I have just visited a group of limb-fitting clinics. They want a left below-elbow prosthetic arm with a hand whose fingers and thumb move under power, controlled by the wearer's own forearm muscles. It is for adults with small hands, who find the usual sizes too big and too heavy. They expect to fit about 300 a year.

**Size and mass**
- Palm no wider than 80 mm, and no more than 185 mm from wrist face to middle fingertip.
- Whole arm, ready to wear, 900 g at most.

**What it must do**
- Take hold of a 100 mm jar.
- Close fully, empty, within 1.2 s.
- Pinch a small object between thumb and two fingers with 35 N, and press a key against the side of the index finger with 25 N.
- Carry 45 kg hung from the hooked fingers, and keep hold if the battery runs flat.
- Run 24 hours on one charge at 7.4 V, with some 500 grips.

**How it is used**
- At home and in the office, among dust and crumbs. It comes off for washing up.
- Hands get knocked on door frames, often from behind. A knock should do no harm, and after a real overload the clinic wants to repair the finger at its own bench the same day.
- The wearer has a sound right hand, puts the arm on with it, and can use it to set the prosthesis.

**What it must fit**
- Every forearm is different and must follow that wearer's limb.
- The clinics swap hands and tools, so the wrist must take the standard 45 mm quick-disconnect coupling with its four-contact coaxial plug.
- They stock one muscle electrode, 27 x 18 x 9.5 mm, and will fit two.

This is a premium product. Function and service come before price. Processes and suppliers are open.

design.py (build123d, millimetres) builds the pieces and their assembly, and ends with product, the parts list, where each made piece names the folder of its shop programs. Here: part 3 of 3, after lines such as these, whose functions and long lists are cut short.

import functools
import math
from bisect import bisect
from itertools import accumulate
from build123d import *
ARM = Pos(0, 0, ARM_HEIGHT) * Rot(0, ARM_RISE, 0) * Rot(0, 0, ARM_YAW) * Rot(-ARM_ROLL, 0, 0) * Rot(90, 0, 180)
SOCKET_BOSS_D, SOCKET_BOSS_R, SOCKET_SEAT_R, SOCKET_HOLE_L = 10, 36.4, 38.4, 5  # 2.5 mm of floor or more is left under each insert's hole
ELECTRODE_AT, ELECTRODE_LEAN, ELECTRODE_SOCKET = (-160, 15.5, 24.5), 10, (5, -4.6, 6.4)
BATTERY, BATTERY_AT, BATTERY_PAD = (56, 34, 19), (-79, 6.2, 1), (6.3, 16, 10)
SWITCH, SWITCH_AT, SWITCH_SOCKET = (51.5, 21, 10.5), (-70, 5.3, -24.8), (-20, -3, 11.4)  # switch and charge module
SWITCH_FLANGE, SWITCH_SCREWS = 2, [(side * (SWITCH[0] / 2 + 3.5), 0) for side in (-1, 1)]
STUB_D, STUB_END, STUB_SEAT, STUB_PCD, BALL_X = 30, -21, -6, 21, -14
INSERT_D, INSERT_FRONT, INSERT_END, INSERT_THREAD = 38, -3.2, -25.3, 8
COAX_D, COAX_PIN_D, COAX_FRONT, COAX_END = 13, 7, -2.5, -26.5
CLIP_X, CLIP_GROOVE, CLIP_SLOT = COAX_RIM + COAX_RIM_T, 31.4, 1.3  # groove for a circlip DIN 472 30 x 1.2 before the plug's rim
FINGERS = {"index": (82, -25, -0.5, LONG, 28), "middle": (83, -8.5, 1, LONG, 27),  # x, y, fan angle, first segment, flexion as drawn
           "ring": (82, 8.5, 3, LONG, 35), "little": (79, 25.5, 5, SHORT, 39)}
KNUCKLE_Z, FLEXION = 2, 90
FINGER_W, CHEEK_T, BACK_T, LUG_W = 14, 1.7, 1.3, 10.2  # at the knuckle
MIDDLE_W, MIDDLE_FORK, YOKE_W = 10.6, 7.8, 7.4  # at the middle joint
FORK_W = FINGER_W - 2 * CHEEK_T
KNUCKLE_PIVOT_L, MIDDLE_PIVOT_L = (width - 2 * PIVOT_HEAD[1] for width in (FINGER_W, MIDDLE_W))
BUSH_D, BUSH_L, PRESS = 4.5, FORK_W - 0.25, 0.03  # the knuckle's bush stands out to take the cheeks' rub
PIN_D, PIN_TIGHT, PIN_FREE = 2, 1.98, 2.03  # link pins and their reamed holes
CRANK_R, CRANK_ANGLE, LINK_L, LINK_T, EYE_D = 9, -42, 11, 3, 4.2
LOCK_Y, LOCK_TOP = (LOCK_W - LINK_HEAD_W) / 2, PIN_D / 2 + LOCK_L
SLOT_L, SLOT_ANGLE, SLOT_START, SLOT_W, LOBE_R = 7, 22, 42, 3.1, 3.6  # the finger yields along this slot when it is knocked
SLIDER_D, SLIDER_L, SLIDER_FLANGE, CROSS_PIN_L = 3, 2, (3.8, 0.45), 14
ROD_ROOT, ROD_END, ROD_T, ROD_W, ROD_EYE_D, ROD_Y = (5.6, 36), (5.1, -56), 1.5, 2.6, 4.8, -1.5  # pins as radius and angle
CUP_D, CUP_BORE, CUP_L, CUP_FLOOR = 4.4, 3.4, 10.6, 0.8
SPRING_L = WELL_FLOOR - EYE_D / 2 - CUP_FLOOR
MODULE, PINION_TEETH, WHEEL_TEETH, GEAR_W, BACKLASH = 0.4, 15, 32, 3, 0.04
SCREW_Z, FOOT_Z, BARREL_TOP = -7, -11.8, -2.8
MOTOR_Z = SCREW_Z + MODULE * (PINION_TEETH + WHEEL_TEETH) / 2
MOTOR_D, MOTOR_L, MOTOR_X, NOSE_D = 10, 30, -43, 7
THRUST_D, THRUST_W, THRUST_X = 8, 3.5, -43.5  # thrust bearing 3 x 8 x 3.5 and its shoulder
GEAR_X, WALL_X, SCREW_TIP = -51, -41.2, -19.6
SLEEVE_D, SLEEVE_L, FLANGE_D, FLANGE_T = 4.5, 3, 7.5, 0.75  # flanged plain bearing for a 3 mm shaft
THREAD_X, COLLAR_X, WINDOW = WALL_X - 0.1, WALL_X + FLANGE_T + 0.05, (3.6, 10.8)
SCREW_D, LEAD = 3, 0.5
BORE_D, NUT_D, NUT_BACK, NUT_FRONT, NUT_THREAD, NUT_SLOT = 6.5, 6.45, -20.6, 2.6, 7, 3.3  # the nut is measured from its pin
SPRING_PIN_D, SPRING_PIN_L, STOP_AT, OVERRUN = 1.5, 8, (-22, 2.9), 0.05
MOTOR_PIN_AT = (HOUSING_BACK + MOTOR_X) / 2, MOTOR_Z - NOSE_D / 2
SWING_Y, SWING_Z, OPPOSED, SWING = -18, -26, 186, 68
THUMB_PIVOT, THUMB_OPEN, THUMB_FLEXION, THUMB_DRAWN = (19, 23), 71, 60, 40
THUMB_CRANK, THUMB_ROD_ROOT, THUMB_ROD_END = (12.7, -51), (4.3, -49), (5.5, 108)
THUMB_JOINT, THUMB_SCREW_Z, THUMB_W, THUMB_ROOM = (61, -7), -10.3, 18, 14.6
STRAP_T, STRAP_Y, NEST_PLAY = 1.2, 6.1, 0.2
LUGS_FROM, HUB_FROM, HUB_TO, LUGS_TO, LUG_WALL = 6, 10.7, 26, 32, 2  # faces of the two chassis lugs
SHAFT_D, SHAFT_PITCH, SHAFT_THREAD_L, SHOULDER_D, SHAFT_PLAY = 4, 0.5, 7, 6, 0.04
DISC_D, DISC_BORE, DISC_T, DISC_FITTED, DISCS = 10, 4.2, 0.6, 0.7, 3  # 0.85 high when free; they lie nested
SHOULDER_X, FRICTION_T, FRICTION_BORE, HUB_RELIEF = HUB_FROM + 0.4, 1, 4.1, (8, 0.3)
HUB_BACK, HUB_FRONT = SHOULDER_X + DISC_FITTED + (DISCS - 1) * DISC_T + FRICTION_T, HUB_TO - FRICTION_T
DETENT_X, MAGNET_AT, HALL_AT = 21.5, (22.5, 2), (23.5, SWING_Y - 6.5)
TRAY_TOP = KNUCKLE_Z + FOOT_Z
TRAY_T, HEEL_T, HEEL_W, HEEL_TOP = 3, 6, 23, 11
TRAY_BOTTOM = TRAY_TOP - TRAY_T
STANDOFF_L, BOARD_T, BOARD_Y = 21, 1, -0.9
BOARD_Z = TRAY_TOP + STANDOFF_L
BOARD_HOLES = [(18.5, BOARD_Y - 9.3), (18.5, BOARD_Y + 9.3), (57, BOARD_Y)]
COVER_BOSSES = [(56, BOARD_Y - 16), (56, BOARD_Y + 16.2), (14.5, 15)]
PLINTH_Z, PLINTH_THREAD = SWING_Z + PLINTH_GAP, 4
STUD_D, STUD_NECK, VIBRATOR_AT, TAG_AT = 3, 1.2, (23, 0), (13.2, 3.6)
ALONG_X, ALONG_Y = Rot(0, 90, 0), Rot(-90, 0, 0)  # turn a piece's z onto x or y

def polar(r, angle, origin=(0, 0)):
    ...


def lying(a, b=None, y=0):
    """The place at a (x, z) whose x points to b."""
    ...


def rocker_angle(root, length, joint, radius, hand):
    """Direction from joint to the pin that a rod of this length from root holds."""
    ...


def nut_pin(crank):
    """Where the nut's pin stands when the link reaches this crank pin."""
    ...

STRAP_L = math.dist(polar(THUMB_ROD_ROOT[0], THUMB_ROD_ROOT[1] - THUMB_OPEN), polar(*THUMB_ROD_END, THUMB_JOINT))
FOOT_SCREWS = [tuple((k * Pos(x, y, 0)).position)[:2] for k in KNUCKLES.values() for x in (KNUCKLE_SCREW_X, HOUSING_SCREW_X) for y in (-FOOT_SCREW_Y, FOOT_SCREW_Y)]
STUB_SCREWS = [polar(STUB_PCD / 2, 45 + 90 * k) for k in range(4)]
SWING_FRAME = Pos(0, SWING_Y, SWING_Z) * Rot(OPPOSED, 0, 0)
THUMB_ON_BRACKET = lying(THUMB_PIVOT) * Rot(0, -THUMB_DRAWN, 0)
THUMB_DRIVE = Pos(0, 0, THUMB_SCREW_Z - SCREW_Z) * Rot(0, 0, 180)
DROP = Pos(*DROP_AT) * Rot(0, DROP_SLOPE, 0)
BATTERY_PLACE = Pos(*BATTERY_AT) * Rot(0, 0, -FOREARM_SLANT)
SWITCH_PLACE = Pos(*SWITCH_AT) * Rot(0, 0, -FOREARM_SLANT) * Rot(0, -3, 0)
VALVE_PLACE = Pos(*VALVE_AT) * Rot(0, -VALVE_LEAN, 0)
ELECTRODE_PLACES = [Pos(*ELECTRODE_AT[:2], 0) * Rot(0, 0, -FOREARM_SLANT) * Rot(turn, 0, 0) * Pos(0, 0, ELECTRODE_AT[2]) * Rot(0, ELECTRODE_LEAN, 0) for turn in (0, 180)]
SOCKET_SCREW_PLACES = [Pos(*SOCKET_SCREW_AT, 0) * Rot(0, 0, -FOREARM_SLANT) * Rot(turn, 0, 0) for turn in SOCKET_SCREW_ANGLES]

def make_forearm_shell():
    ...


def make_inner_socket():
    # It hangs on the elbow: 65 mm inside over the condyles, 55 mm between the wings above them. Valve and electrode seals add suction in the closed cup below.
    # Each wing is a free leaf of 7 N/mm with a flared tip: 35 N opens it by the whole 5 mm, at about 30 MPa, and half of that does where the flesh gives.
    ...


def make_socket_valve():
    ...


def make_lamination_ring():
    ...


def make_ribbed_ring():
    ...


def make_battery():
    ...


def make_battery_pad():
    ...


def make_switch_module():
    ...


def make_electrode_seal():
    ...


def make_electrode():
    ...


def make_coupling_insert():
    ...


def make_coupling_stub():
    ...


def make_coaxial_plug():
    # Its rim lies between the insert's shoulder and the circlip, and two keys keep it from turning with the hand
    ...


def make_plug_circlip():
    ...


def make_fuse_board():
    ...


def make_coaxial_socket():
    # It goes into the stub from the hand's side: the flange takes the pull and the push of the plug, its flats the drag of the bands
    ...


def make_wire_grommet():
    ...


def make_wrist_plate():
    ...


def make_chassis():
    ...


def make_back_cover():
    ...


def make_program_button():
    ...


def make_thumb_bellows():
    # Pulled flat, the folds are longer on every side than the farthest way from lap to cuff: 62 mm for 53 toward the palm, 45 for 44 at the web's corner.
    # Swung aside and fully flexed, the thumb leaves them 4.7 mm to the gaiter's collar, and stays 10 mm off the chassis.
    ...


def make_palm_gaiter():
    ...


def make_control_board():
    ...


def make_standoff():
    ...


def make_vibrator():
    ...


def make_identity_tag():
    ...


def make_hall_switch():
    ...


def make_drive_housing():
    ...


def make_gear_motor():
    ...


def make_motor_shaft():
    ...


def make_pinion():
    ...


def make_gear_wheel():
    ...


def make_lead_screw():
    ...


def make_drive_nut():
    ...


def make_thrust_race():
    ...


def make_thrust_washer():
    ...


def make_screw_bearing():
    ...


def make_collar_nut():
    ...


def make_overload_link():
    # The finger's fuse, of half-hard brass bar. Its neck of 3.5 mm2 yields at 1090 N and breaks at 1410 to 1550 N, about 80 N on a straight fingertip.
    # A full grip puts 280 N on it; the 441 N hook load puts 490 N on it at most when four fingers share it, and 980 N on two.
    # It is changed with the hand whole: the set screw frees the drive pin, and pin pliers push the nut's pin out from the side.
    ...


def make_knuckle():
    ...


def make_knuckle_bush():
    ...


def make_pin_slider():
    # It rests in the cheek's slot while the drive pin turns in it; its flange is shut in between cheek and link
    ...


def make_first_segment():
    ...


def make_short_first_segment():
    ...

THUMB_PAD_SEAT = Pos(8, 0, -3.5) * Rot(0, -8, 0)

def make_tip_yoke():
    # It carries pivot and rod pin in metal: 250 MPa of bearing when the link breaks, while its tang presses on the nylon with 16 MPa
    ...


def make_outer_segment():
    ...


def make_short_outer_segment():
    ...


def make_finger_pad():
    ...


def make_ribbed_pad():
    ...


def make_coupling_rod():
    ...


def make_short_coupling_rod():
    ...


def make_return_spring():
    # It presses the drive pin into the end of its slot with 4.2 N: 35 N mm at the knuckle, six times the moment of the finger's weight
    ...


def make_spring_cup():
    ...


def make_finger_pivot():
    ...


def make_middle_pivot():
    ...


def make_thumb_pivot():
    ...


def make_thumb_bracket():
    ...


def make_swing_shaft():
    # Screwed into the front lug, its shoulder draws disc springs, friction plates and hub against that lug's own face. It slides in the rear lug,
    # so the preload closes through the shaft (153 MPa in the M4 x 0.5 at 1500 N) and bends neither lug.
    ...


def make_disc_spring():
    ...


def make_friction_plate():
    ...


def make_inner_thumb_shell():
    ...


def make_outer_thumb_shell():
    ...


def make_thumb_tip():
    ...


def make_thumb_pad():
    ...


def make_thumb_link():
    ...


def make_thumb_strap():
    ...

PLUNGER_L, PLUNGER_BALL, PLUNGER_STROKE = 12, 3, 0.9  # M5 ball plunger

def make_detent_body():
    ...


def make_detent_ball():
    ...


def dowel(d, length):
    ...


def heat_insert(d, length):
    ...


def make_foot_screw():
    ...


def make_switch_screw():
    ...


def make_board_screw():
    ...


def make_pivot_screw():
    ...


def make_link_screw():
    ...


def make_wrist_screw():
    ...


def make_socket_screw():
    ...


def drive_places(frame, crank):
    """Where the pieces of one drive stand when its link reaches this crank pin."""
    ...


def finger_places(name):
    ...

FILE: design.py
def thumb_places():
    first = ARM * SWING_FRAME * THUMB_ON_BRACKET
    crank = lambda angle: polar(THUMB_CRANK[0], 180 - THUMB_CRANK[1] + angle, (0, SCREW_Z - THUMB_SCREW_Z))
    root = polar(THUMB_ROD_ROOT[0], THUMB_ROD_ROOT[1] - THUMB_DRAWN)
    rocker = rocker_angle(root, STRAP_L, THUMB_JOINT, THUMB_ROD_END[0], -1)
    end = polar(THUMB_ROD_END[0], rocker, THUMB_JOINT)
    return {**drive_places(first * THUMB_DRIVE, crank(THUMB_DRAWN)), "first": first, "outer": first * lying(THUMB_JOINT) * Rot(0, THUMB_ROD_END[1] - rocker, 0),
            "rod": first * lying(root, end), "rod end": first * lying(end), "stroke": [nut_pin(crank(THUMB_OPEN - turn))[0] for turn in (THUMB_FLEXION, 0)]}


def at(place, x=0, y=0, z=0):
    return [round(v, 4) for v in (place * Pos(x, y, z)).position]


def way(place, x, y, z):
    return [round(v, 6) for v in ((place * Pos(x, y, z)).position - place.position).normalized()]


def shift(place, x, y, z):
    return [round(v, 4) for v in (place * Pos(x, y, z)).position - place.position]


def across(place, y):
    """A piece whose z runs along the pivot at place, from y on."""
    return place * Pos(0, y, 0) * ALONG_Y


def copies(name, *numbers):
    return [f"{name}-{k}" for k in numbers]


if __name__ == "__main__":
    fingers, thumb = [finger_places(name) for name in FINGERS], thumb_places()
    digits, names = fingers + [thumb], [*FINGERS, "thumb"]
    wrist, swing, flip = ARM * ALONG_X, ARM * SWING_FRAME, Rot(180, 0, 0)
    detent = ARM * Pos(DETENT_X, SWING_Y, SWING_Z + LUG_W / 2 + 0.08) * flip
    knuckle, first, outer, pad, rod, link, spring = (make_knuckle(), make_first_segment(), make_outer_segment(), make_finger_pad(), make_coupling_rod(),
                                                     make_overload_link(), make_return_spring())
    housing, motor, shaft, pinion, wheel, lead_screw, nut = (make_drive_housing(), make_gear_motor(), make_motor_shaft(), make_pinion(), make_gear_wheel(),
                                                             make_lead_screw(), make_drive_nut())
    race, washer, bearing, collar, standoff, strap = (make_thrust_race(), make_thrust_washer(), make_screw_bearing(), make_collar_nut(), make_standoff(),
                                                      make_thumb_strap())
    electrode, seal, knuckle_bush, slider, cup, plate = (make_electrode(), make_electrode_seal(), make_knuckle_bush(), make_pin_slider(), make_spring_cup(),
                                                         make_friction_plate())
    finger_pivot, thumb_pivot, pivot_screw, foot_screw = make_finger_pivot(), make_thumb_pivot(), make_pivot_screw(), make_foot_screw()
    board_screw, wrist_screw, socket_screw, switch_screw = make_board_screw(), make_wrist_screw(), make_socket_screw(), make_switch_screw()
    nut_dowel, rod_dowel, cross_dowel = (dowel(PIN_D, length) for length in (6, 10, CROSS_PIN_L))
    tip_pin, spring_pin, disc = dowel(PIN_D, 6), dowel(SPRING_PIN_D, SPRING_PIN_L), make_disc_spring()
    yoke, ribbed_pad, link_screw, middle_pivot = make_tip_yoke(), make_ribbed_pad(), make_link_screw(), make_middle_pivot()
    cover_insert, socket_insert = heat_insert(2, 4), heat_insert(4, 4)
    assembly = Compound(children=[
        ARM * make_forearm_shell(),  # Forearm shell-1
        ARM * make_inner_socket(),  # Inner socket-1
        *[ARM * p * Pos(0, 0, SOCKET_BOSS_R) * socket_insert for p in SOCKET_SCREW_PLACES],  # Socket insert
        *[ARM * p * Pos(0, 0, SOCKET_SEAT_R) * socket_screw for p in SOCKET_SCREW_PLACES],  # Socket screw
        *[ARM * p * electrode for p in ELECTRODE_PLACES],  # Electrode
        *[ARM * p * seal for p in ELECTRODE_PLACES],  # Electrode seal
        ARM * VALVE_PLACE * make_socket_valve(),  # Socket valve-1
        ARM * BATTERY_PLACE * make_battery(),  # Battery-1
        ARM * BATTERY_PLACE * Pos(-BATTERY[0] / 2, 2, 2) * make_battery_pad(),  # Battery pad-1
        ARM * SWITCH_PLACE * make_switch_module(),  # Switch module-1
        *[ARM * SWITCH_PLACE * Pos(x, y) * flip * cover_insert for x, y in SWITCH_SCREWS],  # Switch insert
        *[ARM * SWITCH_PLACE * Pos(x, y, -SWITCH_FLANGE) * flip * switch_screw for x, y in SWITCH_SCREWS],  # Switch screw
        wrist * make_lamination_ring(),  # Lamination ring-1
        wrist * make_ribbed_ring(),  # Ribbed ring-1
        wrist * make_coupling_insert(),  # Coupling insert-1
        wrist * make_coaxial_plug(),  # Coaxial plug-1
        wrist * Pos(0, 0, CLIP_X) * make_plug_circlip(),  # Plug circlip-1
        wrist * Pos(0, 0, COAX_END) * flip * make_fuse_board(),  # Fuse board-1
        wrist * make_coupling_stub(),  # Coupling stub-1
        wrist * make_coaxial_socket(),  # Coaxial socket-1
        wrist * make_wrist_plate(),  # Wrist plate-1
        wrist * make_wire_grommet(),  # Wire grommet-1
        *[wrist * Pos(x, y, STUB_SEAT) * flip * wrist_screw for x, y in STUB_SCREWS],  # Wrist screw
        ARM * make_chassis(),  # Chassis-1
        ARM * make_back_cover(),  # Back cover-1
        ARM * DROP * make_program_button(),  # Program button-1

        ARM * make_palm_gaiter(),  # Palm gaiter-1
        *[ARM * Pos(x, y, TRAY_TOP) * flip * cover_insert for x, y in COVER_BOSSES],  # Cover insert
        *[ARM * Pos(x, y, TRAY_BOTTOM) * flip * foot_screw for x, y in FOOT_SCREWS + COVER_BOSSES],  # Chassis screw
        ARM * Pos(0, 0, BOARD_Z) * make_control_board(),  # Control board-1
        *[ARM * Pos(x, y, TRAY_TOP) * standoff for x, y in BOARD_HOLES],  # Standoff
        *[ARM * Pos(x, y, BOARD_Z + BOARD_T) * board_screw for x, y in BOARD_HOLES],  # Board screw
        ARM * Pos(*VIBRATOR_AT, TRAY_TOP) * make_vibrator(),  # Vibrator-1
        ARM * Pos(*TAG_AT, TRAY_TOP) * make_identity_tag(),  # Identity tag-1
        ARM * Pos(*HALL_AT, PLINTH_Z) * make_hall_switch(),  # Hall switch-1
        detent * make_detent_body(),  # Detent body-1
        detent * make_detent_ball(),  # Detent ball-1
        *[d["drive"] * housing for d in digits],  # Drive housing
        *[d["motor"] * motor for d in digits],  # Gear motor
        *[d["motor"] * shaft for d in digits],  # Motor shaft
        *[d["motor"] * Pos(0, 0, GEAR_X) * Rot(0, 0, 180) * pinion for d in digits],  # Pinion
        *[d["screw"] * Pos(0, 0, GEAR_X) * wheel for d in digits],  # Gear wheel
        *[d["screw"] * lead_screw for d in digits],  # Lead screw
        *[d["screw"] * Pos(0, 0, THRUST_X) * race for d in digits],  # Thrust race
        *[d["screw"] * Pos(0, 0, THRUST_X) * washer for d in digits],  # Thrust washer
        *[d["screw"] * Pos(0, 0, WALL_X) * bearing for d in digits],  # Screw bearing
        *[d["screw"] * Pos(0, 0, COLLAR_X) * collar for d in digits],  # Collar nut
        *[d["drive"] * Pos(*STOP_AT, SCREW_Z - SPRING_PIN_L / 2) * spring_pin for d in digits],  # Spring pin
        *[across(d["drive"] * lying(MOTOR_PIN_AT), -SPRING_PIN_L / 2) * spring_pin for d in digits],  # Spring pin
        *[d["nut"] * nut for d in digits],  # Drive nut
        *[across(d["link"], -3) * nut_dowel for d in digits],  # Nut pin
        *[f["drive"] * knuckle for f in fingers],  # Knuckle
        *[across(f["drive"], -BUSH_L / 2) * knuckle_bush for f in fingers],  # Knuckle bush
        *[across(f["link"], 0) * link for f in fingers],  # Overload link
        *[across(f["crank"], -CROSS_PIN_L / 2) * cross_dowel for f in fingers],  # Cross pin
        *[f["link"] * Pos(LINK_L, LOCK_Y, -LOCK_TOP) * flip * link_screw for f in fingers],  # Link screw
        *[across(f["crank"] * side, FORK_W / 2 - SLIDER_FLANGE[1]) * slider for f in fingers for side in (Pos(), flip)],  # Pin slider
        *[f["first"] * first for f in fingers[:3]],  # First segment
        fingers[3]["first"] * make_short_first_segment(),  # Short first segment-1
        *[f["outer"] * outer for f in fingers[:3]],  # Outer segment
        fingers[3]["outer"] * make_short_outer_segment(),  # Short outer segment-1
        *[f["outer"] * yoke for f in fingers],  # Tip yoke
        *[f["pad"] * pad for f in fingers[:2]],  # Finger pad
        *[f["pad"] * ribbed_pad for f in fingers[2:]],  # Ribbed pad
        *[across(f["rod"], ROD_Y - ROD_T / 2) * rod for f in fingers[:3]],  # Coupling rod
        across(fingers[3]["rod"], ROD_Y - ROD_T / 2) * make_short_coupling_rod(),  # Short coupling rod-1
        *[across(f["rod"], -5) * rod_dowel for f in fingers],  # Rod pin
        *[across(f["rod end"], -YOKE_W / 2) * tip_pin for f in fingers],  # Tip pin
        *[f["cup"] * Pos(0, 0, CUP_FLOOR) * spring for f in fingers],  # Return spring
        *[f["cup"] * cup for f in fingers],  # Spring cup
        *[across(f["first"], KNUCKLE_PIVOT_L / 2) * finger_pivot for f in fingers],  # Finger pivot
        *[across(f["outer"], MIDDLE_PIVOT_L / 2) * middle_pivot for f in fingers],  # Middle pivot
        *[across(f[joint], -grip / 2) * flip * pivot_screw for f in fingers for joint, grip in (("first", KNUCKLE_PIVOT_L), ("outer", MIDDLE_PIVOT_L))],  # Pivot screw
        swing * make_thumb_bracket(),  # Thumb bracket-1
        swing * Pos(LUGS_FROM, 0, 0) * ALONG_X * flip * make_swing_shaft(),  # Swing shaft-1
        *[swing * Pos(SHOULDER_X + DISC_FITTED + k * DISC_T, 0, 0) * ALONG_X * flip * disc for k in range(DISCS)],  # Disc spring
        *[ARM * Pos(x, SWING_Y, SWING_Z) * ALONG_X * plate for x in (HUB_BACK - FRICTION_T, HUB_FRONT)],  # Friction plate
        across(swing * lying(MAGNET_AT), LUG_W / 2 - 1) * dowel(3, 1),  # Thumb magnet-1
        swing * make_thumb_bellows(),  # Thumb bellows-1
        thumb["first"] * make_outer_thumb_shell(),  # Outer thumb shell-1
        thumb["first"] * make_inner_thumb_shell(),  # Inner thumb shell-1
        thumb["outer"] * make_thumb_tip(),  # Thumb tip-1
        across(thumb["outer"], -BUSH_L / 2) * knuckle_bush,  # Knuckle bush-5
        thumb["outer"] * THUMB_PAD_SEAT * make_thumb_pad(),  # Thumb pad-1
        across(thumb["link"], -LINK_T / 2) * make_thumb_link(),  # Thumb link-1
        across(thumb["crank"], -5) * rod_dowel,  # Rod pin-5
        *[across(thumb["rod"], y - STRAP_T / 2) * strap for y in (STRAP_Y, -STRAP_Y)],  # Thumb strap
        across(thumb["rod"], -7) * cross_dowel,  # Cross pin-5
        across(thumb["rod end"], -7) * dowel(PIN_D, 14),  # Thumb tip pin-1
        *[across(thumb[joint], THUMB_W / 2) * thumb_pivot for joint in ("first", "outer")],  # Thumb pivot
        *[across(thumb[joint], -THUMB_W / 2) * flip * pivot_screw for joint in ("first", "outer")],  # Pivot screw
    ])

    def made(name, material, finish):
        return {name: {"folder": name.lower().replace(" ", "_"), "material": material, "finish": finish}}

    def thread(male, d, pitch, z0, z1):
        return {"male": male, "d": d, "pitch": pitch, "from": [0, 0, z0], "to": [0, 0, z1]}

    def hinge(name, on, moves, place, axis=(0, 1, 0), **more):
        return {"name": name, "type": "hinge", "on": on, "moves": moves, "at": at(place), "axis": way(place, *axis), **more}

    def put(what, place, direction, travel):
        return {"put": what if isinstance(what, list) else [what], "from": way(place, *direction), "travel": travel}

    GEAR_MOTOR = "coreless DC gear motor 10 x 24, 7.4 V, 20300 rpm, 0.4 A rated, 3.46 mNm/A, 3.35 ohm, with 6:1 planetary stage, notched pilot and Hall encoder"
    ELECTRODE_UNIT = "myoelectric skin electrode with amplifier and sealing rim for suction sockets, 7.4 V 2 mA"
    THRUST_BEARING = "full-complement thrust ball bearing 3 x 8 x 3.5, banded, eight 2 mm balls, static rating 1970 N to ISO 76"
    PLUNGER = "ball plunger M5 x 12, slot, stainless, strong spring 19 to 26 N"
    COUPLING, COAXIAL = "prosthetic quick-disconnect wrist coupling with ball lock and index detent", "coaxial wrist connector, four-band slip ring, 12 V 5 A"
    # The A356 castings are aged to T6, the springs are of hard-drawn 302, the rods of half-hard 301 and the lead screws of 420 bar tempered to QT800
    pieces = {
        **made("Forearm shell", "PA12", "#26292b paint"), **made("Inner socket", "PA12", "black paint"), **made("Lamination ring", "aluminium 6061-T6", "aluminium"),
        **made("Ribbed ring", "rubber EPDM", "black rubber"), **made("Wrist plate", "aluminium 6061-T6", "black anodised aluminium"),
        **made("Chassis", "aluminium 7075-T6", "aluminium"), **made("Back cover", "PC-ABS", "#343d44 paint"), **made("Program button", "rubber EPDM", "#3b464f rubber"),
        **made("Palm gaiter", "rubber CR", "black rubber"), **made("Thumb bellows", "rubber CR", "black rubber"), **made("Control board", "FR4", "green plastic"),
        **made("Drive housing", "aluminium 7075-T6", "aluminium"), **made("Pinion", "stainless steel 303", "stainless steel"),
        **made("Gear wheel", "aluminium 7075-T6", "dark grey anodised aluminium"),
        **made("Lead screw", "stainless steel 420", "stainless steel"), **made("Drive nut", "phosphor bronze", "bronze"), **made("Overload link", "brass C360", "brass"),
        **made("Knuckle", "aluminium A356", "aluminium"), **made("First segment", "aluminium A356", "aluminium"),
        **made("Short first segment", "aluminium A356", "aluminium"), **made("Outer segment", "PA6-GF30", "black plastic"),
        **made("Short outer segment", "PA6-GF30", "black plastic"), **made("Finger pad", "rubber NBR", "black rubber"),
        **made("Tip yoke", "aluminium 7075-T6", "black anodised"), **made("Ribbed pad", "rubber NBR", "black rubber"),
        **made("Coupling rod", "stainless spring steel 301", "stainless steel"), **made("Short coupling rod", "stainless spring steel 301", "stainless steel"),
        **made("Return spring", "stainless steel 304", "stainless steel"), **made("Middle pivot", "stainless steel 303", "stainless steel"),
        **made("Finger pivot", "stainless steel 303", "stainless steel"), **made("Thumb pivot", "stainless steel 303", "stainless steel"),
        **made("Thumb bracket", "aluminium 7075-T6", "aluminium"), **made("Swing shaft", "stainless steel 303", "stainless steel"),
        **made("Outer thumb shell", "PA6-GF30", "black plastic"), **made("Inner thumb shell", "PA6-GF30", "black plastic"), **made("Thumb tip", "PA6-GF30", "black plastic"),
        **made("Thumb pad", "rubber NBR", "black rubber"), **made("Thumb link", "stainless steel 304", "stainless steel"),
        **made("Thumb strap", "stainless steel 304", "stainless steel"), **made("Friction plate", "phosphor bronze", "bronze"), **made("Fuse board", "FR4", "green plastic"),
        **made("Knuckle bush", "phosphor bronze", "bronze"), **made("Pin slider", "phosphor bronze", "bronze"), **made("Spring cup", "stainless steel 303", "stainless steel"),
        "Gear motor": {"bought": GEAR_MOTOR, "material": "steel", "finish": "nickel", "grams": 13},
        "Motor shaft": {"bought": GEAR_MOTOR, "material": "steel", "finish": "steel", "grams": 0.25},
        "Thrust race": {"bought": THRUST_BEARING, "material": "hardened steel", "finish": "steel", "grams": 0.6},
        "Thrust washer": {"bought": THRUST_BEARING, "material": "hardened steel", "finish": "steel", "grams": 0.3},
        "Coupling insert": {"bought": COUPLING, "material": "brass", "finish": "brass", "grams": 50,
                            "threads": [thread(True, INSERT_D, 1, INSERT_FRONT, INSERT_FRONT - INSERT_THREAD)]},
        "Coupling stub": {"bought": COUPLING, "material": "stainless steel", "finish": "stainless steel", "grams": 50},
        "Coaxial plug": {"bought": COAXIAL, "material": "PA6, gold-plated bands", "finish": "black plastic", "grams": 6},
        "Coaxial socket": {"bought": COAXIAL, "material": "PA6, gold-plated contacts", "finish": "black plastic", "grams": 4},
        "Plug circlip": {"bought": "bore circlip DIN 472 30 x 1.2, groove 31.4 x 1.3", "material": "spring steel", "finish": "blackened spring steel", "grams": 1.95},
        "Battery": {"bought": "lithium polymer pack 2S, 7.4 V 2350 mAh, 6 A, with protection board, balancer and thermistor", "material": "lithium polymer",
                    "finish": "blue plastic", "grams": 92},
        "Battery pad": {"bought": "self-adhesive foam pad 16 x 10 x 9", "material": "foam", "finish": "black foam", "grams": 0.2, "flexible": True},
        "Socket valve": {"bought": "manual tube valve for suction sockets, 16 mm push-in tube, removable cap with one-way air release", "material": "acetal (POM)",
                         "finish": "white plastic", "grams": 2},
        "Screw bearing": {"bought": "flanged polymer plain bearing 3 x 4.5 x 3, flange 7.5 x 0.75, 80 MPa", "material": "PA6-GF30", "finish": "dark grey plastic", "grams": 0.07},
        "Spring pin": {"bought": "coiled pin 1.5 x 8, ISO 8750", "material": "spring steel", "finish": "blackened steel", "grams": 0.08},
        "Switch module": {"bought": "prosthetic battery switch 12 V 6 A with charge socket, flange for two M2 screws", "material": "ABS", "finish": "black plastic", "grams": 14},
        "Electrode": {"bought": ELECTRODE_UNIT, "material": "ABS, titanium contacts", "finish": "light grey plastic", "grams": 4.5},
        "Electrode seal": {"bought": ELECTRODE_UNIT, "material": "silicone", "finish": "light grey rubber", "grams": 0.2},
        "Wire grommet": {"bought": "nylon grommet sleeve for a 9 mm hole, 6 long", "material": "PA6", "finish": "white plastic", "grams": 0.1},
        "Identity tag": {"bought": "passive on-metal RFID tag 5 x 5 x 2", "material": "ceramic", "finish": "black plastic", "grams": 0.3},
        "Vibrator": {"bought": "coin vibration motor 8 x 3, 3 V 70 mA", "material": "steel", "finish": "nickel", "grams": 0.7},
        "Hall switch": {"bought": "Hall switch in a 3 mm barrel, 3.3 V", "material": "ABS", "finish": "black plastic", "grams": 0.2},
        "Detent body": {"bought": PLUNGER, "material": "stainless steel", "finish": "stainless steel", "grams": 1.2, "threads": [thread(True, 5, 0.8, -PLUNGER_L, 0)]},
        "Detent ball": {"bought": PLUNGER, "material": "hardened steel", "finish": "steel", "grams": 0.1},
        "Standoff": {"bought": "male-female hexagon standoff M2 x 21 + 3, 4 across flats", "material": "aluminium", "finish": "aluminium", "grams": 0.8,
                     "threads": [thread(True, 2, 0.4, 0, -TRAY_T), thread(False, 2, 0.4, STANDOFF_L, STANDOFF_L - 5)]},
        "Pivot screw": {"bought": "ultra-low head socket screw M2 x 4, A2", "material": "stainless steel", "finish": "stainless steel", "grams": 0.2,
                        "threads": [thread(True, 2, 0.4, 0, -4)]},
        **{name: {"bought": standard, "finish": "stainless steel"} for name, standard in {
            "Socket screw": "ISO7380 M4x6", "Wrist screw": "ISO4762 M3x16", "Chassis screw": "ISO10642 M2x8", "Board screw": "ISO4762 M2x4",
            "Switch screw": "ISO10642 M2x6", "Collar nut": "ISO4032 M3", "Link screw": "ISO4026 M2x2.5"}.items()},
        **{name: {"bought": f"hardened dowel pin 2 m6 x {length}, stainless C1, ISO 8734", "material": "hardened steel", "finish": "stainless steel", "grams": length / 40}
           for name, length in (("Nut pin", 6), ("Rod pin", 10), ("Tip pin", 6), ("Cross pin", 14))},
        "Thumb tip pin": {"bought": "grooved pin 2 x 14, centre grooves, ISO 8742", "material": "steel", "finish": "zinc steel", "grams": 0.35},
        "Disc spring": {"bought": "disc spring DIN 2093, 10 x 4.2 x 0.6, 500 N", "material": "spring steel 51CrV4", "finish": "blackened steel", "grams": 0.3, "flexible": True},
        "Socket insert": {"bought": "INSERT M4x4"}, "Cover insert": {"bought": "INSERT M2x4"}, "Switch insert": {"bought": "INSERT M2x4"},
        "Thumb magnet": {"bought": "MAGNET 3x1"},
    }
    pieces["Lead screw"]["threads"] = [thread(True, SCREW_D, LEAD, THREAD_X, SCREW_TIP)]
    pieces["Drive nut"]["threads"] = [thread(False, SCREW_D, LEAD, NUT_BACK, NUT_BACK + NUT_THREAD)]
    pieces["Swing shaft"]["threads"] = [thread(True, SHAFT_D, SHAFT_PITCH, LUGS_FROM - LUGS_TO, LUGS_FROM - LUGS_TO + SHAFT_THREAD_L)]
    pieces["Overload link"]["threads"] = [{**thread(False, 2, 0.4, 0, 0), "from": [LINK_L, LOCK_TOP, LOCK_Y], "to": [LINK_L, PIN_D / 2, LOCK_Y]}]
    pieces["Chassis"]["threads"] = [{**thread(False, SHAFT_D, SHAFT_PITCH, 0, 0), "from": [HUB_TO, SWING_Y, SWING_Z], "to": [LUGS_TO, SWING_Y, SWING_Z]}]

    X, Y, Z, BACK, LEFT, PALM = (1, 0, 0), (0, 1, 0), (0, 0, 1), (-1, 0, 0), (0, -1, 0), (0, 0, -1)
    firsts, outers, rods = ([*copies(name, 1, 2, 3), f"Short {name.lower()}-1"] for name in ("First segment", "Outer segment", "Coupling rod"))
    pads = copies("Finger pad", 1, 2) + copies("Ribbed pad", 1, 2)
    bodies = {
        "forearm": ["Forearm shell-1"],
        "hand": ["Chassis-1", "Coupling stub-1", "Coaxial socket-1", "Wrist plate-1", "Back cover-1", "Program button-1", "Palm gaiter-1", "Control board-1", "Vibrator-1",
                 "Hall switch-1", "Detent body-1", "Swing shaft-1", "Wire grommet-1", "Identity tag-1",
                 *copies("Chassis screw", *range(1, 20)), *copies("Disc spring", 1, 2, 3), *copies("Friction plate", 1, 2), *copies("Spring pin", 1, 2, 3, 4, 6, 7, 8, 9),
                 *[c for name in ("Cover insert", "Standoff", "Board screw") for c in copies(name, 1, 2, 3)],
                 *[c for name in ("Wrist screw", "Knuckle", "Knuckle bush", "Rod pin", "Drive housing", "Gear motor", "Thrust race", "Screw bearing")
                   for c in copies(name, 1, 2, 3, 4)]],
        "detent ball": ["Detent ball-1"],
        "thumb bracket": ["Thumb bracket-1", "Thumb magnet-1", "Rod pin-5", "Cross pin-5"],
        "thumb first": ["Outer thumb shell-1", "Inner thumb shell-1", "Thumb bellows-1", "Drive housing-5", "Gear motor-5", "Thrust race-5", *copies("Thumb pivot", 1, 2),
                        *copies("Pivot screw", 9, 10), "Screw bearing-5", *copies("Spring pin", 5, 10)],
        "thumb outer": ["Thumb tip-1", "Thumb pad-1", "Thumb tip pin-1", "Knuckle bush-5"], "thumb rod": copies("Thumb strap", 1, 2), "thumb link": ["Thumb link-1"],
    }
    # The inserts' "press" is heat-setting by their knurls
    # Each collar nut is set to 0.05 of end play and bonded on its thread, which holds 0.4 N m against the motor's 0.06
    joins = [["Lamination ring-1", "Forearm shell-1", "glue"], ["Ribbed ring-1", "Forearm shell-1", "press"], ["Socket valve-1", "Inner socket-1", "press"],
             *[[c, "Forearm shell-1", "press"] for c in copies("Switch insert", 1, 2)], ["Battery pad-1", "Battery-1", "glue"],
             ["Fuse board-1", "Coaxial plug-1", "solder"], ["Plug circlip-1", "Coupling insert-1", "snap"],
             *[[c, "Inner socket-1", "snap"] for c in copies("Electrode", 1, 2)],
             *[[c, "Inner socket-1", "press"] for c in copies("Socket insert", 1, 2, 3, 4)], *[[c, "Back cover-1", "press"] for c in copies("Cover insert", 1, 2, 3)],
             ["Program button-1", "Back cover-1", "glue"], *[["Palm gaiter-1", c, "snap"] for c in ("Chassis-1", "Back cover-1")],
             ["Vibrator-1", "Chassis-1", "glue"], ["Hall switch-1", "Chassis-1", "glue"],
             ["Thumb magnet-1", "Thumb bracket-1", "glue"], ["Rod pin-5", "Thumb bracket-1", "press"], ["Cross pin-5", "Thumb bracket-1", "press"],
             ["Thumb tip pin-1", "Thumb tip-1", "press"], ["Thumb pad-1", "Thumb tip-1", "glue"], ["Thumb bellows-1", "Outer thumb shell-1", "snap"],
             ["Thumb bellows-1", "Palm gaiter-1", "glue"], ["Wire grommet-1", "Wrist plate-1", "press"], ["Identity tag-1", "Chassis-1", "glue"],
             ["Knuckle bush-5", "Thumb tip-1", "press"]]
    # The swing is held by the detent (0.13 N m) and by the friction plates (two faces at 4.55 mm, friction 0.15): 1.7 N m at the 1230 N drawn, 2 N m with the
    # shaft turned up to 1500 N. A full grip on a mug asks 1.5 N m, and 25 N at the thumb's tip swings it; only the detent is named
    joints = [hinge("wrist", "forearm", "hand", ARM * Pos(BALL_X, 0, 0), X, holds_by=["Coupling stub-1", "Coupling insert-1"]),
              hinge("thumb swing", "hand", "thumb bracket", swing * Pos(THUMB_PIVOT[0], 0, 0), BACK, range=[0, SWING], holds_by=["Detent ball-1", "Thumb bracket-1"]),
              {"name": "detent", "type": "slide", "on": "hand", "moves": "detent ball", "at": at(detent), "axis": way(detent, *PALM), "range": [0, PLUNGER_STROKE]}]
    followers = [{"joint": "detent", "between": ["Detent ball-1", "Thumb bracket-1"], "toward": -1}]
    stops = [{"joint": "thumb swing", "at": angle, "between": ["Thumb bracket-1", "Chassis-1"]} for angle in (0, SWING)]
    loops, couples, drives, springs, digit_steps = [], [], [], [], []

    # Motor 3.46 mN m/A x 6 x 32/15 x 0.85 on a greased M3 x 0.5 screw of efficiency 0.39 pulls 280 N at the processor's limit of 1.54 A and 74 N without end.
    # Before the pivots' friction that is 15 N at a straight fingertip and 21 to 27 N from 35 degrees on (tripod 46 N), and 32 to 41 N at the thumb.
    # Without load the nut runs 13.2 mm/s: 0.96 s to close at 7.4 V, 0.85 s on a full pack. The drives are rated at their linkage's mean lever, stroke over angle.
    # The screw's lead angle is 3.4 degrees: it locks itself and holds a grip or a hung load without current.
    PEAK_N, RATED_N, CLOSING_SECONDS = 280, 74, 0.96
    for k, (name, d) in enumerate(zip(names, digits), 1):
        base, carrier, moved = ("thumb bracket", "thumb first", "thumb bracket") if d is thumb else ("hand", "hand", f"{name} first")
        drawn, travel = (THUMB_OPEN - THUMB_DRAWN, THUMB_FLEXION) if d is thumb else (FINGERS[name][4], FLEXION)
        (rod_on, rod_hinge), (rod_to, rod_loop) = [(base, d["rod"]), (f"{name} outer", d["rod end"])][::-1 if d is thumb else 1]
        stroke = [round(x - d["travel"], 3) for x in d["stroke"]]
        crank = (stroke[1] - stroke[0]) / math.radians(travel)
        stops += [{"joint": f"{name} nut", "at": x, "between": [f"Drive nut-{k}", f"Spring pin-{k}"]} for x in stroke]
        bodies |= {f"{name} rotor": [f"Motor shaft-{k}", f"Pinion-{k}"], f"{name} nut": [f"Drive nut-{k}", f"Nut pin-{k}"],
                   f"{name} screw": [f"Lead screw-{k}", f"Gear wheel-{k}", f"Thrust washer-{k}", f"Collar nut-{k}"]}
        joins += [[f"Pinion-{k}", f"Motor shaft-{k}", "glue"], [f"Gear wheel-{k}", f"Lead screw-{k}", "press"], [f"Nut pin-{k}", f"Drive nut-{k}", "press"],
                  [f"Collar nut-{k}", f"Lead screw-{k}", "glue"], *[[c, f"Drive housing-{k}", "press"] for c in (f"Screw bearing-{k}", *copies("Spring pin", k, k + 5))]]
        joints += [hinge(name, base, f"{name} first", d["first"], range=[-drawn, travel - drawn]),
                   hinge(f"{name} tip", f"{name} first", f"{name} outer", d["outer"]), hinge(f"{name} rod", rod_on, f"{name} rod", rod_hinge),
                   {"name": f"{name} nut", "type": "slide", "on": carrier, "moves": f"{name} nut", "at": at(d["nut"]), "axis": way(d["nut"], *Z), "range": stroke},
                   hinge(f"{name} link", f"{name} nut", f"{name} link", d["link"]),
                   hinge(f"{name} screw", carrier, f"{name} screw", d["screw"] * Pos(0, 0, THRUST_X), Z),
                   hinge(f"{name} rotor", carrier, f"{name} rotor", d["motor"] * Pos(0, 0, MOTOR_X), Z)]
        # A finger's spring keeps its drive pin at the end of the slot, which is named as a pin; a knock folds the finger along the slot
        loops += [{"between": [f"{name} rod", rod_to], "at": at(rod_loop), "axis": way(d["first"], *Y)},
                  {"between": [f"{name} link", moved], "at": at(d["crank"]), "axis": way(d["first"], *Y)}]
        # The motor turns the screw, which pulls the nut; the couples are written from the driven joint backward
        couples += [{"follows": f"{name} screw", "drive": f"{name} nut", "ratio": -360 / LEAD, "between": [f"Lead screw-{k}", f"Drive nut-{k}"]},
                    {"follows": f"{name} rotor", "drive": f"{name} screw", "ratio": -WHEEL_TEETH / PINION_TEETH, "between": [f"Pinion-{k}", f"Gear wheel-{k}"]}]
        drives.append({"joint": name, "by": [f"Gear motor-{k}", f"Motor shaft-{k}"], "rated": round(RATED_N * crank / 1000, 2), "peak": round(PEAK_N * crank / 1000, 2),
                       "speed": round(travel / CLOSING_SECONDS), "brake": False})
        knuckle_steps = [{"group": f"knuckle {k}", "steps": [{"put": [f"Knuckle-{k}"]}, put(f"Knuckle bush-{k}", d["drive"], LEFT, 14)]}, put(f"@knuckle {k}", d["drive"], X, 10)]
        digit_steps.append({"group": f"drive {k}", "steps": [
            {"put": [f"Drive housing-{k}"]}, {"put": [f"Screw bearing-{k}"], "path": [shift(d["drive"], SLEEVE_L - FLANGE_T + 0.2, 0, 0), shift(d["drive"], 0, 0, -12)]},
            put([f"Thrust race-{k}", f"Thrust washer-{k}"], d["drive"], BACK, 8),
            {"group": f"screw {k}", "steps": [{"put": [f"Lead screw-{k}"]}, put(f"Gear wheel-{k}", d["drive"], BACK, 6)]}, put(f"@screw {k}", d["drive"], BACK, 34),
            put(f"Collar nut-{k}", d["drive"], X, 25),
            {"group": f"motor {k}", "steps": [{"put": [f"Gear motor-{k}", f"Motor shaft-{k}"]}, put(f"Pinion-{k}", d["drive"], BACK, 6)]},
            put(f"@motor {k}", d["drive"], X, 36), put(f"Spring pin-{k + 5}", d["drive"], Y, 12), *([] if d is thumb else knuckle_steps),
            {"group": f"nut {k}", "steps": [{"put": [f"Drive nut-{k}"]}, put("Thumb link-1" if d is thumb else f"Overload link-{k}", d["drive"], X, 8),
                                            put(f"Nut pin-{k}", d["drive"], Y, 10)]},
            put(f"@nut {k}", d["drive"], X, 25), put(f"Spring pin-{k}", d["drive"], PALM, 12)]})
    for k, (name, f, first_copy, outer_copy, rod_copy, pad_copy) in enumerate(zip(names, fingers, firsts, outers, rods, pads), 1):
        root_pin, end_pin, drive_pin, lock, yoke_copy = (f"{piece}-{k}" for piece in ("Rod pin", "Tip pin", "Cross pin", "Link screw", "Tip yoke"))
        pivots = [f"Finger pivot-{k}", f"Middle pivot-{k}"]
        pivot_screws, sliders = (copies(piece, 2 * k - 1, 2 * k) for piece in ("Pivot screw", "Pin slider"))
        bodies |= {f"{name} first": [first_copy, f"Return spring-{k}", *pivots, *pivot_screws, *sliders], f"{name} rod": [rod_copy], f"{name} cup": [f"Spring cup-{k}"],
                   f"{name} outer": [outer_copy, yoke_copy, pad_copy, end_pin], f"{name} link": [f"Overload link-{k}", drive_pin, lock]}
        joins += [[root_pin, f"Knuckle-{k}", "press"], [f"Knuckle bush-{k}", f"Knuckle-{k}", "press"], [end_pin, yoke_copy, "press"],
                  *[[c, first_copy, "press"] for c in pivots], [yoke_copy, outer_copy, "glue"], [pad_copy, outer_copy, "glue"]]
        joints.append({"name": f"{name} cup", "type": "slide", "on": f"{name} first", "moves": f"{name} cup", "at": at(f["cup"], z=CUP_L), "axis": way(f["cup"], *Z),
                       "range": [0, SLOT_L]})
        followers.append({"joint": f"{name} cup", "between": [f"Spring cup-{k}", f"Overload link-{k}"], "toward": -1})
        springs.append({"copy": f"Return spring-{k}", "from": [f"{name} cup", at(f["cup"], z=CUP_FLOOR)], "to": [f"{name} first", at(f["cup"], z=CUP_FLOOR + SPRING_L)]})
        digit_steps.append({"group": name, "steps": [
            {"put": [f"@drive {k}"]}, put(rod_copy, f["rod"], X, 12), put(root_pin, f["first"], Y, 16),
            {"group": f"tip {k}", "steps": [{"put": [outer_copy]}, put(yoke_copy, f["outer"], BACK, 22), put(pad_copy, f["pad"], PALM, 8)]},
            put(f"@tip {k}", f["outer"], X, 14), put(end_pin, f["first"], LEFT, 16),
            {"group": f"segment {k}", "steps": [{"put": [first_copy]}, put(f"Return spring-{k}", f["cup"], PALM, 20), put(f"Spring cup-{k}", f["cup"], PALM, 15),
                                                put(sliders[0], f["first"], LEFT, 3), put(sliders[1], f["first"], Y, 3)]},  # set in with grease
            put(f"@segment {k}", f["first"], (0.1, 0, 1), 25), put(pivots, f["first"], Y, 18), put(pivot_screws, f["first"], LEFT, 8),
            put(drive_pin, f["first"], Y, 18), put(lock, f["link"], PALM, 6)]})
    t = thumb["first"]
    order = [
        *digit_steps,
        {"group": "thumb", "steps": [
            {"put": ["@drive 5"]}, put("Thumb bracket-1", swing, BACK, 20), put("Rod pin-5", t, Y, 14), put("Cross pin-5", t, Y, 16),
            put("Thumb magnet-1", t, Y, 5), put("Thumb strap-1", t, Y, 5), put("Outer thumb shell-1", t, Y, 15),
            {"group": "thumb tip", "steps": [{"put": ["Thumb tip-1"]}, put("Knuckle bush-5", t, LEFT, 16), put("Thumb tip pin-1", t, Y, 18),
                                             put("Thumb pad-1", thumb["outer"] * THUMB_PAD_SEAT, PALM, 8)]},
            put("@thumb tip", t, LEFT, 22), put("Thumb strap-2", t, LEFT, 5), put("Inner thumb shell-1", t, LEFT, 15), put(copies("Thumb pivot", 1, 2), t, Y, 24),
            put(copies("Pivot screw", 9, 10), t, LEFT, 8), put("Friction plate-2", swing, X, 4),
            *[put(c, swing, BACK, 4) for c in ("Friction plate-1", *copies("Disc spring", 3, 2, 1))]]},  # on a short dummy pin, which the swing shaft pushes out
        {"group": "cover", "steps": [{"put": ["Back cover-1"]}, put(copies("Cover insert", 1, 2, 3), ARM, PALM, 8), put("Program button-1", ARM * DROP, Z, 12)]},
        {"group": "skin", "steps": [{"put": ["Palm gaiter-1"]}, put("Thumb bellows-1", swing, Z, 8)]},
        {"group": "hand", "steps": [
            {"put": ["Chassis-1"]}, put(["Vibrator-1", "Identity tag-1", "Hall switch-1", *copies("Standoff", 1, 2, 3)], ARM, Z, 25),
            *[step for k, name in enumerate(FINGERS) for step in (put(f"@{name}", ARM, Z, 70), put(copies("Chassis screw", *range(4 * k + 1, 4 * k + 5)), ARM, PALM, 12))],
            put("@thumb", ARM, PALM, 25), put("Swing shaft-1", ARM, BACK, 30), put(["Detent body-1", "Detent ball-1"], ARM, Z, 28),
            {"group": "plate", "steps": [{"put": ["Wrist plate-1"]}, put("Wire grommet-1", ARM, X, 10)]}, put("@plate", ARM, BACK, 10),
            {"group": "stub", "steps": [{"put": ["Coupling stub-1"]}, put("Coaxial socket-1", ARM, X, 22)]}, put("@stub", ARM, BACK, 10),
            put(copies("Wrist screw", 1, 2, 3, 4), ARM, BACK, 35),
            put("Control board-1", ARM, Z, 20), put(copies("Board screw", 1, 2, 3), ARM, Z, 15), put("@cover", ARM, Z, 40),
            put(copies("Chassis screw", 17, 18, 19), ARM, PALM, 15), put("@skin", t, X, 110)]},
        {"group": "socket", "steps": [
            {"put": ["Inner socket-1"]}, *[put(f"Socket insert-{k}", ARM * p, Z, 10) for k, p in enumerate(SOCKET_SCREW_PLACES, 1)],
            *[put([f"Electrode-{k}", f"Electrode seal-{k}"], ARM * p, Z, 15) for k, p in enumerate(ELECTRODE_PLACES, 1)]]},
        {"put": ["Forearm shell-1"]}, put("Lamination ring-1", ARM, X, 25), put("Coupling insert-1", ARM, X, 25), put("Ribbed ring-1", ARM, X, 20),
        put(copies("Switch insert", 1, 2), ARM * SWITCH_PLACE, PALM, 8),
        {"group": "pack", "steps": [{"put": ["Battery-1"]}, put("Battery pad-1", ARM * BATTERY_PLACE, BACK, 10)]}, put("@pack", ARM * BATTERY_PLACE, BACK, 180),
        put("Switch module-1", ARM * SWITCH_PLACE, PALM, 25), put(copies("Switch screw", 1, 2), ARM * SWITCH_PLACE, PALM, 10), put("@socket", ARM * BATTERY_PLACE, BACK, 120),
        *[put(f"Socket screw-{k}", ARM * p, Z, 10) for k, p in enumerate(SOCKET_SCREW_PLACES, 1)], put("Socket valve-1", ARM * VALVE_PLACE, PALM, 15),
        {"group": "wrist plug", "steps": [{"put": ["Coaxial plug-1"]}, put("Fuse board-1", ARM, BACK, 5)]}, put("@wrist plug", ARM, X, 45),
        put("Plug circlip-1", ARM, X, 25), put("@hand", ARM, X, 25)]

    def end(copy, by, place, out=X, row=Y, **more):
        return {"on": copy, "by": by, "at": at(place), "out": way(place, *out), "row": way(place, *row), **more}

    def socket(ref, board="Control board-1", **more):
        return {"board": board, "ref": ref, **more}

    def motor_socket(ref):
        return socket(ref, keyed="by the length of the leads", amps=2, mm2=0.09)  # Pico-Clasp, gold contacts for AWG28 to 32

    def tie(copy, place, along):
        return {"tie": copy, "at": at(place), "along": way(place, *along)}

    def led(*points, frame=ARM):
        return [at(frame, *point) for point in points]

    def harness(name, after, a, b, run, wires, **holds):
        """wires: net, size and colour, amps; pin for pin from a to b."""
        return {"name": name, "after": after, "ends": {"a": a, "b": b}, "holds": holds, "runs": [["a", *run, "b"]],
                "wires": [[net, f"a.{pin}", f"b.{pin}", size, amps] for pin, (net, size, amps) in enumerate(wires, 1)]}

    def motor_wires(name):
        return [(f"{name.upper()}_A", "AWG28 flex red", 0.4), (f"{name.upper()}_B", "AWG28 flex black", 0.4), ("GND", "AWG32 flex blue", 0.01),
                ("+3V3", "AWG32 flex orange", 0.01), (f"{name.upper()}_PULSE", "AWG32 flex white", 0.001)]

    def electrode_cable(k, name, signal, run, place):
        return {"name": name, "after": "@socket", "runs": [["a", *run, "b"]],
                "holds": {"tape": {"by": "tape", "on": "Inner socket-1", "at": at(place), "along": way(place, *X), "after": "Electrode-2"}},
                "ends": {"a": end(f"Electrode-{k}", "JST SH 3", ARM * ELECTRODE_PLACES[k - 1] * Pos(*ELECTRODE_SOCKET), keyed="numbered sleeves", after="Electrode-2"),
                         "b": socket(f"J{k + 2}", "Fuse board-1", keyed="numbered sleeves")},
                "cables": [{"kind": "ribbon 3-way 0.8 pitch", "from": "a", "to": "b",
                            "cores": [[net, pin, pin, "blue", 0.002] for pin, net in zip("123", ("VSKIN", signal, "GND"))]}]}

    # Rails. VBAT: 7.4 V from the pack (protected at 6 A) through the battery switch, which cuts all drives, the fuse board's F1 (5 A) and the coaxial wrist to J1.
    #        2 A running. A stalled motor is held to a mean of 1.54 A and then takes 1.24 A from the pack; the thumb follows the fingers, so four stall together: 5 A for 0.1 s.
    #        VSKIN: from VBAT through the fuse board's F2 (resettable, 50 mA), for the two electrodes; their signals OPEN and CLOSE cross the wrist to J1.
    #        +3V3: from U1, 40 mA, for the processor, five encoders and the Hall switch.
    # Motors with their encoders, 0.4 A, 1.54 A for 0.1 s: index U3 A on J2, middle U3 B on J3, ring U4 A on J4, little U4 B on J5, thumb U5 A on J6, each by its own leads.
    # An encoder's count is set to zero whenever its digit opens fully: the shunt shows the nut meeting its stop pin.
    # Vibrator: U5 B on J8. Thumb position: Hall switch on J7.
    # All plugs of the forearm are mated outside it: the battery's at the switch opening, the electrodes' on the bench, and the three on the fuse board before the wrist.
    # Their last runs lie loose, so that, with the circlip out, the coaxial plug can be drawn 45 mm out of the wrist with its leads on.
    finger_runs = {"index": [26, *led((58, -26, 11.8), (50.5, -25.5, 13.5))], "middle": [14], "ring": [13], "little": [23, *led((58, 23.8, 11.8), (50.5, 23.5, 13.5))]}
    harnesses = [
        harness("Battery lead", "@pack", end("Battery-1", "lead", ARM * BATTERY_PLACE * Pos(-BATTERY[0] / 2, 1, -6), (-1, 0, -1)),
                end("Switch module-1", "Nano-Fit 2", ARM * SWITCH_PLACE * Pos(*SWITCH_SOCKET), BACK, keyed="black key"),
                [75, *led((-108, 18, -12), (-98, 16, -14), (-107, 8, -19))],
                [("PACK", "AWG22 silicone red", 2), ("GND", "AWG22 silicone black", 2)]),
        harness("Switched supply", "Switch module-1", end("Switch module-1", "lead", ARM * SWITCH_PLACE * Pos(21, -5, SWITCH[2] - 1), (1, 0, 1)),
                socket("J1", "Fuse board-1", keyed="natural key"), [65, *led((-36, -10, -10), (-33, -13, 2), (-42, -11, 7), (-48, -6, 0))],
                [("SWITCHED", "AWG22 silicone red", 2), ("GND", "AWG22 silicone black", 2)]),
        electrode_cable(1, "Extensor cable", "OPEN", [25, "tape", 148, *led((-100, 4, 17), (-55, -2, 16), (-33, -3, 17), (-34, -3, 12), (-48, -3, 11))],
                        ARM * Pos(-130, 7, 22) * Rot(0, 12, 0)),
        electrode_cable(2, "Flexor cable", "CLOSE",
                        [25, "tape", 149, *led((-112, 24, -14), (-92, 17, -13), (-55, 9, -12), (-47, 8, -6), (-47, 7, 14), (-33, 6, 16), (-34, 5, 11), (-43, 4, 10))],
                        ARM * Pos(-131, 24.7, -19.7) * Rot(217, 0, 0) * Rot(0, 14, 0)),
        harness("Wrist lead", "Board screw-1", end("Coaxial socket-1", "lead", ARM * Pos(COAX_FRONT, 0, 0), row=LEFT, pitch=1.15), socket("J1", fitted_in_place=True),
                [33, *led((4, 0, 1.5), (10, -0.5, 9))],
                [*2 * [("VBAT", "AWG26 silicone red", 0.75)], ("OPEN", "AWG28 silicone white", 0.001), ("CLOSE", "AWG28 silicone yellow", 0.001),
                 *2 * [("GND", "AWG26 silicone black", 0.75)]]),
        *[harness(f"{name.title()} motor", "Board screw-1",
                  end(f"Gear motor-{k}", "lead", f["drive"] * Pos(MOTOR_X + MOTOR_L - 1.4, 0, MOTOR_Z + MOTOR_D / 2), (-1, 0, 0.6), pitch=0.75),
                  motor_socket(f"J{k + 1}"), finger_runs[name], motor_wires(name)) for k, (name, f) in enumerate(zip(FINGERS, fingers), 1)],
        harness("Thumb motor", "Board screw-1", end("Gear motor-5", "lead", thumb["drive"] * Pos(MOTOR_X + MOTOR_L, 0, MOTOR_Z + 3), (1, 0, 0.4), pitch=0.75),
                motor_socket("J6"),
                [36, *led((17, 0, 31), (10.5, 1, 23), frame=swing), "bracket", 45, *led((10, -9.5, -29), (10.5, -6.5, -20), (13.5, -5, -11)), "standoff", 24, *led((12.5, -14, 9))],
                motor_wires("thumb"), bracket=tie("Thumb bracket-1", swing * Pos(HUB_BACK - 1.5, -2, 9), (0, -1, -1)),
                standoff=tie("Standoff-1", ARM * Pos(BOARD_HOLES[0][0] - 3, BOARD_HOLES[0][1], 0), Z)),
        harness("Thumb sensor", "Board screw-1", end("Hall switch-1", "lead", ARM * Pos(*HALL_AT, TRAY_TOP + 3), Z, pitch=0.8), socket("J7"), [17],
                [("+3V3", "AWG32 flex orange", 0.005), ("OPPOSED", "AWG32 flex white", 0.001), ("GND", "AWG32 flex blue", 0.005)]),
        harness("Vibrator lead", "Board screw-1", end("Vibrator-1", "lead", ARM * Pos(*VIBRATOR_AT, TRAY_TOP + 1.5) * Pos(0, 4, 0), Y, X, pitch=0.8), socket("J8"),
                [23, *led((24.5, 11, -5))], [("SHAKE_R", "AWG32 flex red", 0.07), ("SHAKE_B", "AWG32 flex blue", 0.07)])]

    flat_hand = {joint["name"]: joint["range"][0] for joint in joints if joint["name"] in names}

    opposed, lateral = {"thumb swing": 0.5, "wrist": 0}, {"thumb swing": SWING - 0.5, "wrist": -60}
    product = {
        "name": "Below-elbow myoelectric prosthesis with a five-motor hand, small, left",
        "yearly": 300,
        "pieces": pieces, "bodies": bodies, "joins": joins, "joints": joints, "loops": loops, "couples": couples, "drives": drives, "springs": springs, "order": order,
        "followers": followers, "stops": stops, "harnesses": harnesses,
        "slings": [["Thumb bellows-1", "hand", "thumb first"]],  # a rubber bellows that folds between the two, and is just short of taut at the ends of their ranges
        "bends": [["Thumb bellows-1", "Thumb bracket-1"]],  # swinging aside, the bracket presses the bellows' lowest fold over the collar
        "tools": [*[{"on": copy, "at": at(f["pad"], 14, 0, -3), "payload_kg": 1.8} for copy, f in zip(pads, fingers)],
                  {"on": "Thumb pad-1", "at": at(thumb["outer"] * THUMB_PAD_SEAT, 9, 0, -4), "payload_kg": 2.6}],
        "carries": [{"on": firsts, "newtons": 441, "way": way(ARM, *X)}],  # 45 kg hung in the hooked fingers
        "spec": {"grams": 900, "volts": 7.4, "run_hours": 24},
        "show": [{"move": flat_hand | opposed, "seconds": 0.6},
                 {"move": {"index": 14, "middle": 13, "ring": 50, "little": 43, "thumb": 12} | opposed, "seconds": 1},  # tripod grip
                 {"move": flat_hand | opposed, "seconds": 1},
                 {"move": lateral, "seconds": 1},
                 {"move": {"index": 38, "middle": 48, "ring": 48, "little": 43} | lateral, "seconds": 0.9},
                 {"move": {"thumb": 25} | lateral, "seconds": 0.7},  # key grip
                 {"move": {"thumb": 0} | lateral, "seconds": 0.4},
                 {"move": dict.fromkeys([*FINGERS, "thumb swing", "wrist"], 0), "seconds": 0.9}],
        "stands": False, "mounted": ["Inner socket-1"],
    }
